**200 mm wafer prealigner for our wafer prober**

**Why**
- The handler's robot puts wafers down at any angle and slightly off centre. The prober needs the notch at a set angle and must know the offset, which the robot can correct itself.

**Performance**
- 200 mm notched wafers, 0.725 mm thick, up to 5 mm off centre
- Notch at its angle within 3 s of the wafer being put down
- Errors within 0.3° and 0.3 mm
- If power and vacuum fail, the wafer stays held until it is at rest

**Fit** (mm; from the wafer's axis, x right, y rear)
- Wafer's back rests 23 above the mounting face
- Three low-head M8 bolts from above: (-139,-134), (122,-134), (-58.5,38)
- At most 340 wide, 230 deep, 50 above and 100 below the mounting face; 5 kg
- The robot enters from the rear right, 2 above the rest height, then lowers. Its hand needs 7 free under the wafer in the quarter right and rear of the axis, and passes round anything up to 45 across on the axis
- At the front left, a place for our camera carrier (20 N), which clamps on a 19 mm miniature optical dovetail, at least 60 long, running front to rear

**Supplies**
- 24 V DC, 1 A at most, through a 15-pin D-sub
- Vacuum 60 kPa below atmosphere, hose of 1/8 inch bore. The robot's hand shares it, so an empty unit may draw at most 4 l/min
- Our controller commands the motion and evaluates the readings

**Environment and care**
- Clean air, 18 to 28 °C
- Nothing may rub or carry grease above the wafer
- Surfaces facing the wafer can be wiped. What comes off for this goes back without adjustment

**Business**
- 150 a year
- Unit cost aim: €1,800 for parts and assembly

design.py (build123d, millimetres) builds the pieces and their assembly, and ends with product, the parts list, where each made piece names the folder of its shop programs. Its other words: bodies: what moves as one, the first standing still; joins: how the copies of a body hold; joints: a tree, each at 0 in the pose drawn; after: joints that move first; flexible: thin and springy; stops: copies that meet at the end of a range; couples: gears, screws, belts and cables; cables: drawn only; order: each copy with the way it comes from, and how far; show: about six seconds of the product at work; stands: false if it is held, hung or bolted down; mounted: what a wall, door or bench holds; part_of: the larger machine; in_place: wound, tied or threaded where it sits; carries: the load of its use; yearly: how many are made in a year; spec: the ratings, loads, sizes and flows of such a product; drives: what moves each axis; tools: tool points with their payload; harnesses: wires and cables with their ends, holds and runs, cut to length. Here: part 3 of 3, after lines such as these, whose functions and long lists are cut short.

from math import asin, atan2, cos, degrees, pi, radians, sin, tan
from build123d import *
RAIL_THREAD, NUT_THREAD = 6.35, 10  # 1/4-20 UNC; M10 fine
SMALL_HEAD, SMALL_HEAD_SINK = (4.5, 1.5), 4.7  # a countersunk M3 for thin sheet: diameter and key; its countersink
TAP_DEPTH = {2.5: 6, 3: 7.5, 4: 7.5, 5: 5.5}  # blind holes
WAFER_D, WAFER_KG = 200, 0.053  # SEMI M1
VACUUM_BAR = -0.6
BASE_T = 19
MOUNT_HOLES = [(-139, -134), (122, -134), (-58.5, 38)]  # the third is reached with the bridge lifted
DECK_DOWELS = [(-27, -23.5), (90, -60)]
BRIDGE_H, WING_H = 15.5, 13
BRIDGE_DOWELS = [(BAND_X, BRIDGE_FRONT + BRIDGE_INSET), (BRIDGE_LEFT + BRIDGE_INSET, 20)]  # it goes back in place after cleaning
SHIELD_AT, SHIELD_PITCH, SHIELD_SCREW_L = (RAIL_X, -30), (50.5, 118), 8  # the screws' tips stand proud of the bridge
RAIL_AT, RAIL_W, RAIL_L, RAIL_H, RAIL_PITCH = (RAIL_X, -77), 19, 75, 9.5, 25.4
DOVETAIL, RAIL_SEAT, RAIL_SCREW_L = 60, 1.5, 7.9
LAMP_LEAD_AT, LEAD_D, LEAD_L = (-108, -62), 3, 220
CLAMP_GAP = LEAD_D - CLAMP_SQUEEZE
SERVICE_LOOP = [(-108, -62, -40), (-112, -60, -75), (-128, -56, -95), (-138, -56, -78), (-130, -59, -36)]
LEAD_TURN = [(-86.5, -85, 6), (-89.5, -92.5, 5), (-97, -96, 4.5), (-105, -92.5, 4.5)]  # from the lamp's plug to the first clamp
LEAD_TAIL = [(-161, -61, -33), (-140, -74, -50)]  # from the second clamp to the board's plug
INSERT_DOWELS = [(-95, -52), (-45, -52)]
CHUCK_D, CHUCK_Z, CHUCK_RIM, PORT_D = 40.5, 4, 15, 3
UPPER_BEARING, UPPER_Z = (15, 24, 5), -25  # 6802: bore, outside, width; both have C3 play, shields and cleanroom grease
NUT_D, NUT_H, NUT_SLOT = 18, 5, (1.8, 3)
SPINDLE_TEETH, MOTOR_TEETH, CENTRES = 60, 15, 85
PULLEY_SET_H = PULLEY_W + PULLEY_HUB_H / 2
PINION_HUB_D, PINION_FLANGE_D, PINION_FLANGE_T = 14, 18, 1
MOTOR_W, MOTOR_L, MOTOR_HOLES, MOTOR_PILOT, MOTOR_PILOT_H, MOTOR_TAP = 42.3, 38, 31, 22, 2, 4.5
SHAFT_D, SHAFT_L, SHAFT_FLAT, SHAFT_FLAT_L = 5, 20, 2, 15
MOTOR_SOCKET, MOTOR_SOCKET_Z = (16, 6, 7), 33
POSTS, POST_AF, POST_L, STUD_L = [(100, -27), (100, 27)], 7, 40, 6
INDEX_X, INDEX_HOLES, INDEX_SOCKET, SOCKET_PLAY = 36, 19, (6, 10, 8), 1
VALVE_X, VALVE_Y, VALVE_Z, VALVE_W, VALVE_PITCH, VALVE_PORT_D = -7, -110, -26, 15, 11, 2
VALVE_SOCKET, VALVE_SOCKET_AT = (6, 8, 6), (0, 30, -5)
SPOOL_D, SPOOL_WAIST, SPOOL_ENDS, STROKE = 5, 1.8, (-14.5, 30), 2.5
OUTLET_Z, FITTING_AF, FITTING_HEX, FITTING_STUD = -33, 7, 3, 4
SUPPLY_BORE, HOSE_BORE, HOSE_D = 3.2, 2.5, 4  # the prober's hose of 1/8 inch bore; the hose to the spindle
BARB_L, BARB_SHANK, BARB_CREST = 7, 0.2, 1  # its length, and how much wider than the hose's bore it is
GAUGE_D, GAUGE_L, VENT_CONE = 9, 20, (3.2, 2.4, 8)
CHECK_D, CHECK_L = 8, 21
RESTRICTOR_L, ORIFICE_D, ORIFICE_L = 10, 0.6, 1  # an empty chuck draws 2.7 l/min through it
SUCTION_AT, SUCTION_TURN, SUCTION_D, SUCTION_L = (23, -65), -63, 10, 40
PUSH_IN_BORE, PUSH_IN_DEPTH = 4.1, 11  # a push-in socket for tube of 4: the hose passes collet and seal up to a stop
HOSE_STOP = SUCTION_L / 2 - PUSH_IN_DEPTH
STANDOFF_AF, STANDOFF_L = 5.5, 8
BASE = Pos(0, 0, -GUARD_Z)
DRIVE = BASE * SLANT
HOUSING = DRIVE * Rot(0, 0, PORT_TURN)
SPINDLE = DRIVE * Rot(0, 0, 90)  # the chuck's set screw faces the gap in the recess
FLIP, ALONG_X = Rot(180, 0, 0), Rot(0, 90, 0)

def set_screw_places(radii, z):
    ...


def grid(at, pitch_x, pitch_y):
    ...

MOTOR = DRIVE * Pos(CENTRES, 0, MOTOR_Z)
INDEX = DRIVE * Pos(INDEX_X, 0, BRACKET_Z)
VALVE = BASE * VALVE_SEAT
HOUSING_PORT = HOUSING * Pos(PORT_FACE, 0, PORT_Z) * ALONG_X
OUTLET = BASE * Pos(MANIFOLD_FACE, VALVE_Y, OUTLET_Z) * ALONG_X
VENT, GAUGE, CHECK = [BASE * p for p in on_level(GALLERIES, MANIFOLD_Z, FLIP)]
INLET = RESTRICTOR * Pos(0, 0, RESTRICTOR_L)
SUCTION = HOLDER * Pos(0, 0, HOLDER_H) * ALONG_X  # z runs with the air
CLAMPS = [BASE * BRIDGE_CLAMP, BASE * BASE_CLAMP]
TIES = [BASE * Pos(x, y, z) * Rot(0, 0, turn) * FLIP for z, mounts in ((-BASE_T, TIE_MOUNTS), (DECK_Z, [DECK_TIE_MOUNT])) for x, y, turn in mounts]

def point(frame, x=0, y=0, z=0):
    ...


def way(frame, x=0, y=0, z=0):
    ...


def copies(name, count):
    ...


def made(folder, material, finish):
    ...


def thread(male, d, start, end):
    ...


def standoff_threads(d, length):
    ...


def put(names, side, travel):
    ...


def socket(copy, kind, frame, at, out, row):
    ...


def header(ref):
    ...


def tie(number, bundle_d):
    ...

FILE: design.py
def clamped(number):
    clamp = CLAMPS[number - 1]
    return {"by": f"Lead clamp-{number}", "at": point(clamp, z=CLAMP_GAP / 2), "along": way(clamp, x=1), "after": f"Lead clamp-{number}"}


def led(places):
    return [point(BASE, *at) for at in places]


def hose_end(copy, port, z):
    return {"on": copy, "by": "fitting", "at": point(port, z=z), "out": way(port, z=1)}


def hose(name, length, barb_end, push_in):
    """From a barb to a collet of the suction filter, and on to the stop behind it."""
    return {"name": name, "ends": {"barb": barb_end, "filter": hose_end("Suction filter-1", push_in, HOSE_STOP)},
            "holds": {"collet": {"by": "Suction filter-1", "at": point(push_in, z=SUCTION_L / 2), "along": way(push_in, z=1)}},
            "runs": [["barb", length, "collet", PUSH_IN_DEPTH, "filter"]],
            "cables": [{"kind": f"PU hose {HOSE_D}x{HOSE_BORE}", "d": HOSE_D, "from": "barb", "to": "filter"}]}


def wires(start, end, size, cores):
    """cores: net, colour and amps, from pin 1 onward at both ends."""
    return [[net, f"{start}.{k + 1}", f"{end}.{k + 1}", f"{size} {colour}", amps] for k, (net, colour, amps) in enumerate(cores)]


ABOVE, BELOW, RIGHT = [0, 0, 1], [0, 0, -1], [1, 0, 0]
PLATE, SHEET = "aluminium 6061-T6", "aluminium 5052-H32"
BLUE_GREY, BLACK, UNDYED = "#585a68 anodised aluminium", "#232325 anodised aluminium", "#c4c6c9 anodised aluminium"
BRIGHT, BLACKENED = "stainless steel", "blackened steel"
M5_STUD = [thread(True, 5, (0, 0, 0), (0, 0, -FITTING_STUD))]
STEPPER = "stepper motor NEMA 17 x 38, 0.9 deg, 1.2 A 6 W, 0.36 N m, shaft 20 long"
RATED_TORQUE, PEAK_TORQUE = 0.9, 1.35  # N m at the chuck: the motor gives 0.24 at 240 rpm and holds 0.36, the belt passes 95% at 4 to 1
SOLENOID_VALVE = "3/2 solenoid valve for vacuum, 15 mm, normally open, spring return, 24 V 1 W"
DOWELS = copies("Dowel", len(DECK_DOWELS + INSERT_DOWELS + BRIDGE_DOWELS))
UPPER_RINGS = ["Upper bearing inner ring-1", "Upper bearing outer ring-1"]
LOWER_RINGS = ["Lower bearing inner ring-1", "Lower bearing outer ring-1"]

product = {
    "name": "200 mm wafer prealigner",
    "yearly": 150,
    "part_of": "wafer prober",
    "stands": False,
    "mounted": ["Base plate-1"],
    "pieces": {
        "Base plate": made("base_plate", PLATE, BLUE_GREY),
        "Drive plate": made("drive_plate", PLATE, BLUE_GREY),
        "Bridge": made("bridge", PLATE, "#433937 anodised aluminium"),
        "Rail": made("rail", PLATE, "#332d29 anodised aluminium"),
        "Lamp shield": made("lamp_shield", SHEET, BLACK),
        "Diffuser": made("diffuser", "acrylic", "white plastic"),  # opal: it passes the light
        "Lamp board": made("lamp_board", "FR4", "green plastic"),
        "Lead clamp": made("lead_clamp", PLATE, BLACK),
        "Lead bush": made("lead_bush", "acetal (POM)", "black plastic"),
        "Sensor insert": made("sensor_insert", "PC ESD", "#1e1f20 plastic"),
        "Sensor board": made("sensor_board", "FR4", "green plastic"),
        "Chuck": made("chuck", PLATE, "#74767b anodised aluminium"),
        "Spindle": made("spindle", "stainless steel 303", BRIGHT),
        "Spindle housing": made("spindle_housing", PLATE, "#74767b anodised aluminium"),
        "Spacer": made("spacer", "stainless steel 303", BRIGHT),
        "Spindle pulley": made("spindle_pulley", PLATE, UNDYED),
        "Belt flange": made("belt_flange", PLATE, UNDYED),
        "Index disc": made("index_disc", "stainless steel 304", BRIGHT),
        "Motor bracket": made("motor_bracket", PLATE, BLUE_GREY),
        "Belt guard": made("belt_guard", SHEET, BLACK),
        "Manifold": made("manifold", PLATE, BLACK),
        "Pocket cover": made("pocket_cover", "acetal (POM)", "#292b2b plastic"),
        "Interface board": made("interface_board", "FR4", "green plastic"),

        "Upper bearing inner ring": {"bought": "BEARING 6802"},  # both bearings are ordered as ZZ C3
        "Upper bearing outer ring": {"bought": "BEARING 6802"},
        "Lower bearing inner ring": {"bought": "BEARING 6901"},
        "Lower bearing outer ring": {"bought": "BEARING 6901"},
        "Rotary seal": {"bought": "rotary lip seal 15 x 21 x 4, spring-energised, stainless case, polymer-filled PTFE for dry running on soft shafts",
                        "material": "PTFE", "finish": "#b9a98a plastic", "grams": 1.6},
        "Chuck seal": {"bought": "ORING 9x1.5", "material": "rubber FKM"},
        "Valve seal": {"bought": "ORING 3x1", "material": "rubber FKM"},
        "Wave washer": {"bought": "wave washer 19 x 23.6 x 0.25, 2 high when free, 30 N at 0.8", "material": "stainless spring steel 301", "finish": BRIGHT, "grams": 0.3},
        "Spindle nut": {"bought": "self-locking bearing lock nut M10x0.75, 18 x 5", "material": "stainless steel", "finish": BRIGHT, "grams": 6,
                        "threads": [thread(False, NUT_THREAD, (0, 0, 0), (0, 0, NUT_H))]},
        "Motor case": {"bought": STEPPER, "material": "steel", "finish": "black paint", "grams": 270,
                       "threads": [thread(False, 3, (x, y, 0), (x, y, MOTOR_TAP)) for x, y in grid((0, 0), MOTOR_HOLES, MOTOR_HOLES)]},
        "Motor shaft": {"bought": STEPPER, "material": "steel", "finish": BRIGHT, "grams": 9},
        "Motor pulley": {"bought": "timing pulley 3GT, 15 teeth, flanged, bore 5", "material": "aluminium", "finish": "aluminium", "grams": 6,
                         "threads": [thread(False, 3, point(p, z=PINION_HUB_D / 2), point(p, z=SHAFT_D / 2)) for p in set_screw_places([0, 0], PULLEY_SET_H)]},
        "Belt": {"bought": "timing belt 288-3GT-6, corded polyurethane", "material": "rubber PU", "finish": "black rubber", "grams": 4},
        "Index sensor": {"bought": "slotted photo sensor, 5 mm gap, 5 V 20 mA", "material": "PBT-GF30", "finish": "black plastic", "grams": 3},
        "Lamp pad": {"bought": "self-adhesive dot of closed-cell silicone foam, 12 x 1", "material": "foam", "finish": "black rubber", "grams": 0.05},
        "Lens array": {"bought": "rod lens array 33 x 4 x 14, 1:1 over 32 mm", "material": "glass", "finish": "black plastic", "grams": 4},
        "Optical filter": {"bought": "infrared pass filter glass 38 x 7.8 x 1", "material": "glass", "finish": "#4a1216 plastic", "grams": 0.8},
        "Linear array": {"bought": "linear CMOS image sensor S11639, 2048 x 14 um, to 10 MHz, DIP-24, 5 V 30 mA", "material": "LCP", "finish": "#4b4148 plastic", "grams": 5},
        "Light guide": {"bought": "clad glass light guide rod 2 x 20, NA 0.66, ends polished", "material": "glass", "finish": "#ece8dc plastic", "grams": 0.2},
        "Presence emitter": {"bought": "infrared emitter T-1 flangeless, flat top, 940 nm, 50 mA", "material": "epoxy", "finish": "#ece8dc plastic", "grams": 0.2},
        "Presence detector": {"bought": "phototransistor T-1 flangeless, flat top, 150 deg, daylight filter, 5 V", "material": "epoxy", "finish": "black plastic", "grams": 0.2},
        "Valve body": {"bought": SOLENOID_VALVE, "material": "aluminium", "finish": "#55575a plastic", "grams": 36},
        "Valve spool": {"bought": SOLENOID_VALVE, "material": "stainless steel", "finish": BRIGHT, "grams": 4},
        "Vacuum sensor": {"bought": "vacuum sensor 0 to -101 kPa, M5 with gasket, 12 to 24 V 15 mA, 1 to 5 V out", "material": "stainless steel", "finish": BRIGHT, "grams": 6, "threads": M5_STUD},
        "Vent filter": {"bought": "sintered vent filter M5", "material": "bronze", "finish": "bronze", "grams": 3, "threads": M5_STUD},
        "Check valve": {"bought": "check valve M5 with gasket, flow from stud to socket, opens at 2 kPa", "material": "brass", "finish": "brass", "grams": 7,
                        "threads": [*M5_STUD, thread(False, 5, (0, 0, CHECK_L), (0, 0, CHECK_L - TAP_DEPTH[5]))]},
        "Restrictor": {"bought": "fixed orifice 0.6, M5 male-female with gasket", "material": "brass", "finish": "brass", "grams": 3,
                       "threads": [*M5_STUD, thread(False, 5, (0, 0, RESTRICTOR_L), (0, 0, RESTRICTOR_L - TAP_DEPTH[5]))]},
        "Suction filter": {"bought": "in-line vacuum filter 5 um, 10 l/min, clear case, changeable element, push-in for hose of 4", "material": "PC", "finish": "clear", "grams": 4},
        "Filter holder": {"bought": "screw-on spring clip for a tube of 10", "material": "PA6", "finish": "white plastic", "grams": 1, "flexible": True},
        "Chip screen": {"bought": "rimmed strainer disc 11.8 x 0.9, gauze of 100 um", "material": "stainless steel", "finish": BRIGHT, "grams": 0.4},
        "Inlet barb": {"bought": "barb fitting M5 with gasket, for hose of 1/8 inch bore", "material": "brass", "finish": "brass", "grams": 2, "threads": M5_STUD},
        "Hose barb": {"bought": "barb fitting M5 with gasket, for hose of 2.5 bore", "material": "brass", "finish": "brass", "grams": 2, "threads": M5_STUD},
        "Bracket post": {"bought": "hexagon standoff M4 x 40, male-female", "material": "stainless steel", "finish": BRIGHT, "grams": 13, "threads": standoff_threads(4, POST_L)},
        "Board standoff": {"bought": "hexagon standoff M3 x 8, male-female", "material": "stainless steel", "finish": BRIGHT, "grams": 1.7, "threads": standoff_threads(3, STANDOFF_L)},
        "Host connector": {"bought": "D-sub 15 plug, right angle, with board locks", "material": "PBT-GF30", "finish": "zinc steel", "grams": 9},
        "Tie mount": {"bought": "cable tie mount, screw-on", "material": "PA6", "finish": "white plastic", "grams": 0.4},
        "Dowel": {"bought": "ISO2338 4x12", "finish": BRIGHT},
        "Rail screw": {"bought": "socket cap screw 1/4-20 UNC x 5/16", "material": "steel", "finish": BLACKENED, "grams": 5,
                       "threads": [thread(True, RAIL_THREAD, (0, 0, 0), (0, 0, -RAIL_SCREW_L))]},
        "Shield screw": {"bought": "countersunk socket screw M3 x 8, small head of 4.5", "material": "stainless steel", "finish": BRIGHT, "grams": 0.4,
                         "threads": [thread(True, 3, (0, 0, (3 - SMALL_HEAD[0]) / 2), (0, 0, -SHIELD_SCREW_L))]},
        "Bridge screw": {"bought": "ISO4762 M4x10", "finish": BLACKENED},
        "Cover screw": {"bought": "ISO4762 M2.5x8", "finish": BLACKENED},
        "Long insert screw": {"bought": "ISO4762 M4x25", "finish": BLACKENED},
        "Drive plate screw": {"bought": "ISO4762 M4x12", "finish": BLACKENED},
        **{name: {"bought": size, "finish": BRIGHT} for name, size in {
            "Housing screw": "ISO4762 M4x12", "Post screw": "ISO4762 M4x25", "Manifold screw": "ISO4762 M4x12",
            "Short insert screw": "ISO4762 M4x12", "Insert washer": "ISO7089 M4",
            "Bracket screw": "ISO7380 M3x12", "Motor screw": "ISO7380 M3x8", "Motor washer": "ISO7089 M3",
            "Index sensor screw": "ISO4762 M3x8", "Sensor board screw": "ISO4762 M3x8",
            "Guard screw": "ISO4762 M3x6", "Interface board screw": "ISO4762 M3x6",
            "Disc screw": "ISO4762 M2.5x6", "Valve screw": "ISO4762 M2.5x20",
            "Tie mount screw": "ISO7380 M3x8", "Filter holder screw": "ISO7380 M3x8", "Lead clamp screw": "ISO7380 M2.5x8", "Flange screw": "ISO10642 M3x8",
            "Chuck set screw": "ISO4026 M3x6", "Motor pulley set screw": "ISO4026 M3x4", "Spindle pulley set screw": "ISO4026 M3x12"}.items()},
    },
    "bodies": {
        "frame": ["Base plate-1"],
        "spindle": ["Spindle-1", "Chuck-1", "Chuck seal-1", "Chip screen-1", "Chuck set screw-1", UPPER_RINGS[0], LOWER_RINGS[0],
                    "Spacer-1", "Spindle nut-1", "Spindle pulley-1", *copies("Spindle pulley set screw", 2), "Index disc-1", *copies("Disc screw", 3),
                    "Belt flange-1", *copies("Flange screw", 3)],
        "rotor": ["Motor shaft-1", "Motor pulley-1", *copies("Motor pulley set screw", 2)],
        "spool": ["Valve spool-1"],
    },
    "joins": [  # the set, disc, flange and motor screws also have a removable thread locker
        *[[dowel, "Base plate-1", "press"] for dowel in DOWELS],
        ["Lead bush-1", "Base plate-1", "press"],
        ["Suction filter-1", "Filter holder-1", "clamp"],
        [UPPER_RINGS[0], "Spindle-1", "press"],
        *[[seal, "Spindle housing-1", "press"] for seal in copies("Rotary seal", 2)],
        ["Host connector-1", "Interface board-1", "solder"],
        ["Lamp pad-1", "Bridge-1", "glue"],  # by its own adhesive back
        *[[glass, "Sensor insert-1", "glue"] for glass in ("Lens array-1", "Optical filter-1", *copies("Light guide", 3))],
        *[[part, "Sensor board-1", "solder"] for part in ("Linear array-1", "Presence emitter-1", *copies("Presence detector", 2))],
    ],
    "joints": [
        {"name": "theta", "type": "hinge", "on": "frame", "moves": "spindle", "at": point(BASE, z=UPPER_Z), "axis": ABOVE},
        {"name": "motor", "type": "hinge", "on": "frame", "moves": "rotor", "at": point(MOTOR), "axis": ABOVE},
        {"name": "valve", "type": "slide", "on": "frame", "moves": "spool", "at": point(VALVE, z=VALVE_W / 2), "axis": [0, -1, 0], "range": [0, STROKE]},
    ],
    "stops": [{"joint": "valve", "at": end, "between": ["Valve spool-1", "Valve body-1"]} for end in (0, STROKE)],
    "couples": [{"follows": "motor", "drive": "theta", "ratio": SPINDLE_TEETH / MOTOR_TEETH, "between": ["Motor pulley-1", "Spindle pulley-1"], "belt": "Belt-1"}],
    "drives": [
        {"joint": "theta", "by": ["Motor case-1", "Motor shaft-1"], "rated": RATED_TORQUE, "peak": PEAK_TORQUE, "speed": 360, "brake": False},
        {"joint": "valve", "by": ["Valve body-1", "Valve spool-1"], "rated": 2, "peak": 4, "speed": 250, "brake": False},
    ],
    "tools": [{"on": "Chuck-1", "at": point(BASE, z=CHUCK_Z), "payload_kg": WAFER_KG}],
    "carries": [{"on": ["Rail-1"], "newtons": 20}],  # the prober's camera on its carrier

    # Supplies, from the prober, whose emergency stop and interlocks cut them:
    #   24 V DC, 0.5 A, on the interface board's D-sub J1, fused there at 1 A; 5 V, 0.12 A, from the board's regulator;
    #   vacuum, 60 kPa, on the inlet barb. The base is earthed to the D-sub's shell through a standoff of that board.
    # When they are cut, the valve rests open to the supply and the check valve shuts: the wafer stays held while the spindle stops.
    # An empty chuck then draws only what the restrictor passes. Surges are clamped at 42 V; the driver works to 48 V, the regulator to 72.
    # Motor: chopper driver, 1.2 A a phase, J2, harness Motor.      Valve: low-side switch, 24 V 42 mA, J3, harness Valve.
    # Vacuum sensor: 17 V 15 mA, J4, harness Vacuum sensor.         Index sensor: 5 V 20 mA, J5, harness Index.
    # Array and presence sensor: 5 V 90 mA, J6, harness Sensor.     Lamp: low-side switch, 24 V 30 mA, J7, harness Lamp.
    "harnesses": [
        {"name": "Motor",
         "ends": {"board": header("J2"),
                  "motor": socket("Motor case-1", "JST PH 6", MOTOR, (0, -MOTOR_W / 2 - MOTOR_SOCKET[1], MOTOR_SOCKET_Z), (0, -1, 0), RIGHT)},
         "holds": {f"t{n}": tie(n, 3) for n in (1, 2, 3)},
         "runs": [{"via": ["motor", 52, "t1", 35, "t2", 70, "t3", 50, "board"], "cover": "twisted"}],
         "wires": [["A1", "board.4", "motor.1", "AWG24 black", 1.2], ["A2", "board.3", "motor.3", "AWG24 green", 1.2],
                   ["B1", "board.1", "motor.4", "AWG24 red", 1.2], ["B2", "board.2", "motor.6", "AWG24 blue", 1.2]]},
        {"name": "Valve",
         "ends": {"board": header("J3"),
                  "valve": socket("Valve body-1", "JST PH 2", VALVE, VALVE_SOCKET_AT, BELOW, (0, 1, 0))},
         "runs": [{"via": ["valve", 100, "board"], "cover": "twisted"}],  # long enough to unplug the valve above its window
         "wires": wires("board", "valve", "AWG26", [("+24V", "red", 0.05), ("VALVE", "black", 0.05)])},
        {"name": "Vacuum sensor",
         "ends": {"board": header("J4"),
                  "sensor": {"on": "Vacuum sensor-1", "by": "lead", "at": point(GAUGE, z=GAUGE_L), "out": BELOW, "row": [0, 1, 0], "pitch": 1.1}},
         "runs": [["sensor", 80, "board"]],
         "wires": wires("board", "sensor", "AWG26", [("GAUGE_FEED", "brown", 0.015), ("VACUUM", "black", 0.001), ("GND", "blue", 0.015)])},
        {"name": "Index",
         "ends": {"board": header("J5"),
                  "sensor": {**socket("Index sensor-1", "JST PH 3", INDEX, (0, 0, INDEX_SOCKET[2]), ABOVE, (0, 1, 0)), "after": "Index sensor screw-1"}},
         "holds": {f"t{n}": tie(n, 2.1) for n in (4, 5)},
         "runs": [["sensor", 55, "t5", 84, point(BASE, -22, -61, -35), "t4", 45, "board"]],
         "wires": wires("board", "sensor", "AWG26", [("+5V", "brown", 0.02), ("INDEX", "black", 0.001), ("GND", "blue", 0.02)])},
        {"name": "Sensor",
         "ends": {"board": header("J6"), "sensor": {"board": "Sensor board-1", "ref": "J1"}},
         "runs": [["sensor", 55, "board"]],
         "wires": wires("board", "sensor", "AWG28", [("+5V", "red", 0.09), ("CLOCK", "yellow", 0.001), ("GND", "black", 0.03), ("START", "orange", 0.001),
                                                     ("GND", "black", 0.03), ("VIDEO", "white", 0.02), ("GND", "black", 0.03), ("PRESENT", "violet", 0.001)])},
        {"name": "Lamp", "after": "Shield screw-1",  # plugged and clamped in the bridge, then threaded through the bush
         "ends": {"board": {**header("J7"), "after": "@bridge"}, "lamp": {"board": "Lamp board-1", "ref": "J1"}},
         "holds": {"bridge": clamped(1), "base": clamped(2)},
         "runs": [{"via": ["lamp", 56, *led(LEAD_TURN), "bridge"], "dressed": True},
                  ["bridge", LEAD_L, *led(SERVICE_LOOP), "base", 92, *led(LEAD_TAIL), "board"]],
         "cables": [{"kind": "2x0.08 PUR cable", "d": LEAD_D, "from": "board", "to": "lamp",
                     "cores": [["+24V", "1", "1", "red", 0.03], ["LAMP", "2", "2", "black", 0.03]]}]},
        hose("Valve hose", 52, hose_end("Hose barb-1", OUTLET, FITTING_HEX), SUCTION),
        hose("Spindle hose", 28, hose_end("Hose barb-2", HOUSING_PORT, FITTING_HEX), SUCTION * FLIP),
    ],
    "order": [
        {"put": ["Base plate-1"]},
        put(DOWELS[:-len(BRIDGE_DOWELS)], BELOW, 20),
        put("Lead bush-1", BELOW, 25),
        put(DOWELS[-len(BRIDGE_DOWELS):], ABOVE, 20),
        put("Drive plate-1", BELOW, 30),
        put(copies("Drive plate screw", 5), BELOW, 30),

        {"group": "optics", "steps": [
            {"put": ["Sensor insert-1"]},
            put(["Lens array-1", *copies("Light guide", 3)], ABOVE, 25),
            put("Optical filter-1", ABOVE, 10)]},
        put("@optics", BELOW, 30),
        put(copies("Insert washer", 2), BELOW, 15),
        put(["Long insert screw-1", "Short insert screw-1"], BELOW, 35),
        {"group": "detector", "steps": [
            {"put": ["Sensor board-1"]},
            put(["Linear array-1", "Presence emitter-1", *copies("Presence detector", 2)], ABOVE, 10)]},
        put("@detector", BELOW, 35),
        put(copies("Sensor board screw", 4), BELOW, 15),

        {"group": "shaft", "steps": [
            {"put": ["Spindle-1"]},
            put(UPPER_RINGS, BELOW, 90),
            put("Chuck seal-1", ABOVE, 15)]},
        {"group": "cartridge", "steps": [
            {"put": ["Spindle housing-1"]},
            put("Rotary seal-1", ABOVE, 20),
            put("Rotary seal-2", BELOW, 20),
            put("@shaft", ABOVE, 90),
            put("Wave washer-1", BELOW, 40),
            put(LOWER_RINGS, BELOW, 40),
            put("Spacer-1", BELOW, 35),
            put("Spindle nut-1", BELOW, 30),
            put("Hose barb-2", way(HOUSING, x=1), 20)]},
        put("@cartridge", BELOW, 40),
        put(copies("Housing screw", 3), BELOW, 70),
        put("Chip screen-1", ABOVE, 15),
        put("Chuck-1", ABOVE, 30),
        put("Chuck set screw-1", way(SPINDLE, x=1), 40),

        put(copies("Bracket post", 2), BELOW, 20),
        {"group": "motor unit", "steps": [
            {"put": ["Motor bracket-1"]},
            put("Index sensor-1", BELOW, 20),
            put(copies("Index sensor screw", 2), BELOW, 25),
            put(["Motor case-1", "Motor shaft-1"], ABOVE, 40),
            put(copies("Motor washer", 4), BELOW, 25),
            put(copies("Motor screw", 4), BELOW, 35)]},
        put("@motor unit", BELOW, 80),
        put(copies("Bracket screw", 3) + copies("Post screw", 2), BELOW, 40),
        put("Motor pulley-1", BELOW, 20),
        put("Motor pulley set screw-1", way(DRIVE, x=1), 25),
        put("Motor pulley set screw-2", way(DRIVE, y=-1), 25),
        {"group": "pulley", "steps": [
            {"put": ["Spindle pulley-1"]},
            put("Index disc-1", ABOVE, 10),
            put(copies("Disc screw", 3), ABOVE, 15)]},
        put("@pulley", BELOW, 30),
        put("Spindle pulley set screw-1", way(SPINDLE, x=1), 35),
        put("Spindle pulley set screw-2", way(SPINDLE, y=1), 35),
        {"put": ["Belt-1"], "in_place": "wound"},  # endless: looped over both pulleys, then tensioned by drawing the motor back in its slots
        put("Belt flange-1", BELOW, 15),
        put(copies("Flange screw", 3), BELOW, 15),
        put("Belt guard-1", BELOW, 45),
        put(["Guard screw-1", "Guard screw-2"], way(DRIVE, y=1), 15),
        put(["Guard screw-3", "Guard screw-4"], way(DRIVE, y=-1), 15),

        {"group": "manifold", "steps": [
            {"put": ["Manifold-1"]},
            put("Hose barb-1", RIGHT, 15),
            put("Vacuum sensor-1", BELOW, 15),
            put(["Check valve-1", "Vent filter-1"], BELOW, 30),
            put("Restrictor-1", BELOW, 15),
            put("Inlet barb-1", BELOW, 15)]},
        put("@manifold", BELOW, 40),
        put(copies("Manifold screw", 2), BELOW, 40),
        {"group": "sealed valve", "steps": [
            {"put": ["Valve body-1", "Valve spool-1"]},
            put(copies("Valve seal", 3), BELOW, 10)]},
        put("@sealed valve", ABOVE, 35),
        put(copies("Valve screw", 2), ABOVE, 35),
        put("Pocket cover-1", ABOVE, 15),
        put(copies("Cover screw", 2), ABOVE, 15),

        put(copies("Board standoff", 4) + copies("Tie mount", len(TIES)), BELOW, 15),
        put(copies("Tie mount screw", len(TIES)), BELOW, 30),
        put("Filter holder-1", BELOW, 20),
        put("Filter holder screw-1", BELOW, 30),
        put("Suction filter-1", BELOW, 20),
        {"group": "interface", "steps": [
            {"put": ["Interface board-1"]},
            put("Host connector-1", BELOW, 10)]},
        put("@interface", BELOW, 20),
        put(copies("Interface board screw", 4), BELOW, 15),

        {"group": "bridge", "steps": [
            {"put": ["Bridge-1"]},
            put("Lamp pad-1", BELOW, 20),
            put("Lamp board-1", BELOW, 20),
            put("Diffuser-1", BELOW, 20),
            put("Lamp shield-1", BELOW, 20),
            put(copies("Shield screw", 4), BELOW, 25),
            put("Lead clamp-1", BELOW, 15),
            put(copies("Lead clamp screw", 4)[:2], BELOW, 20)]},
        put("@bridge", ABOVE, 30),
        put(copies("Bridge screw", 3), ABOVE, 30),
        put("Lead clamp-2", BELOW, 25),
        put(copies("Lead clamp screw", 4)[2:], BELOW, 30),
        put("Rail-1", ABOVE, 15),
        put(copies("Rail screw", 2), ABOVE, 20),
    ],
    # Vent to take the wafer, grip, scan the rim through one turn, turn on until the notch is at its angle, release.
    "show": [
        {"move": {"valve": STROKE}, "seconds": 0.5},
        {"move": {"valve": 0}, "seconds": 0.5},
        {"light": True, "seconds": 0.5},  # the lamp is infrared
        {"move": {"theta": 360}, "seconds": 2, "steady": True},
        {"move": {"theta": 495}, "seconds": 1.5},
        {"move": {"valve": STROKE}, "seconds": 0.5},
    ],
    "spec": {
        "size": [305, 205, None],
        "grams": 3700,
        "wafer": WAFER_D, "rpm": 60, "volts": 24, "watts": 12, "range_c": [18, 28],
        "vacuum": ["Manifold-1", "Spindle housing-1", "Spindle-1", "Chuck-1"], "mbar": round(1000 * (1 + VACUUM_BAR)),
        "loads": [{"joint": "theta", "newton_metres": PEAK_TORQUE}],
        "mates": [["Chuck-1", "wafer chuck 200", point(BASE, z=CHUCK_Z), ABOVE],  # a centre chuck, not a full-face one: the rim stays free for the sensor
                  ["Base plate-1", "prober mount, three bolts M8", point(BASE, *MOUNT_HOLES[0], -BASE_T), BELOW],
                  ["Rail-1", "optical dovetail 19", point(BASE, *RAIL_AT, BRIDGE_H + RAIL_H), ABOVE],
                  ["Inlet barb-1", "hose barb 1/8 inch", point(INLET, z=FITTING_HEX), BELOW]],
        "flows": [{"of": "vacuum", "bar": VACUUM_BAR, "in": point(INLET, z=FITTING_HEX + BARB_L - 1), "out": point(BASE, z=CHUCK_Z - 2),
                   "open": {"valve": 0}, "shut": {"valve": STROKE}, "bore": ORIFICE_D},
                  {"of": "vacuum", "bar": VACUUM_BAR, "in": point(CHECK, z=CHECK_L / 2), "out": point(BASE, z=CHUCK_Z - 2),  # behind the restrictor
                   "open": {"valve": 0}, "shut": {"valve": STROKE}, "bore": 1.5}],
    },
}
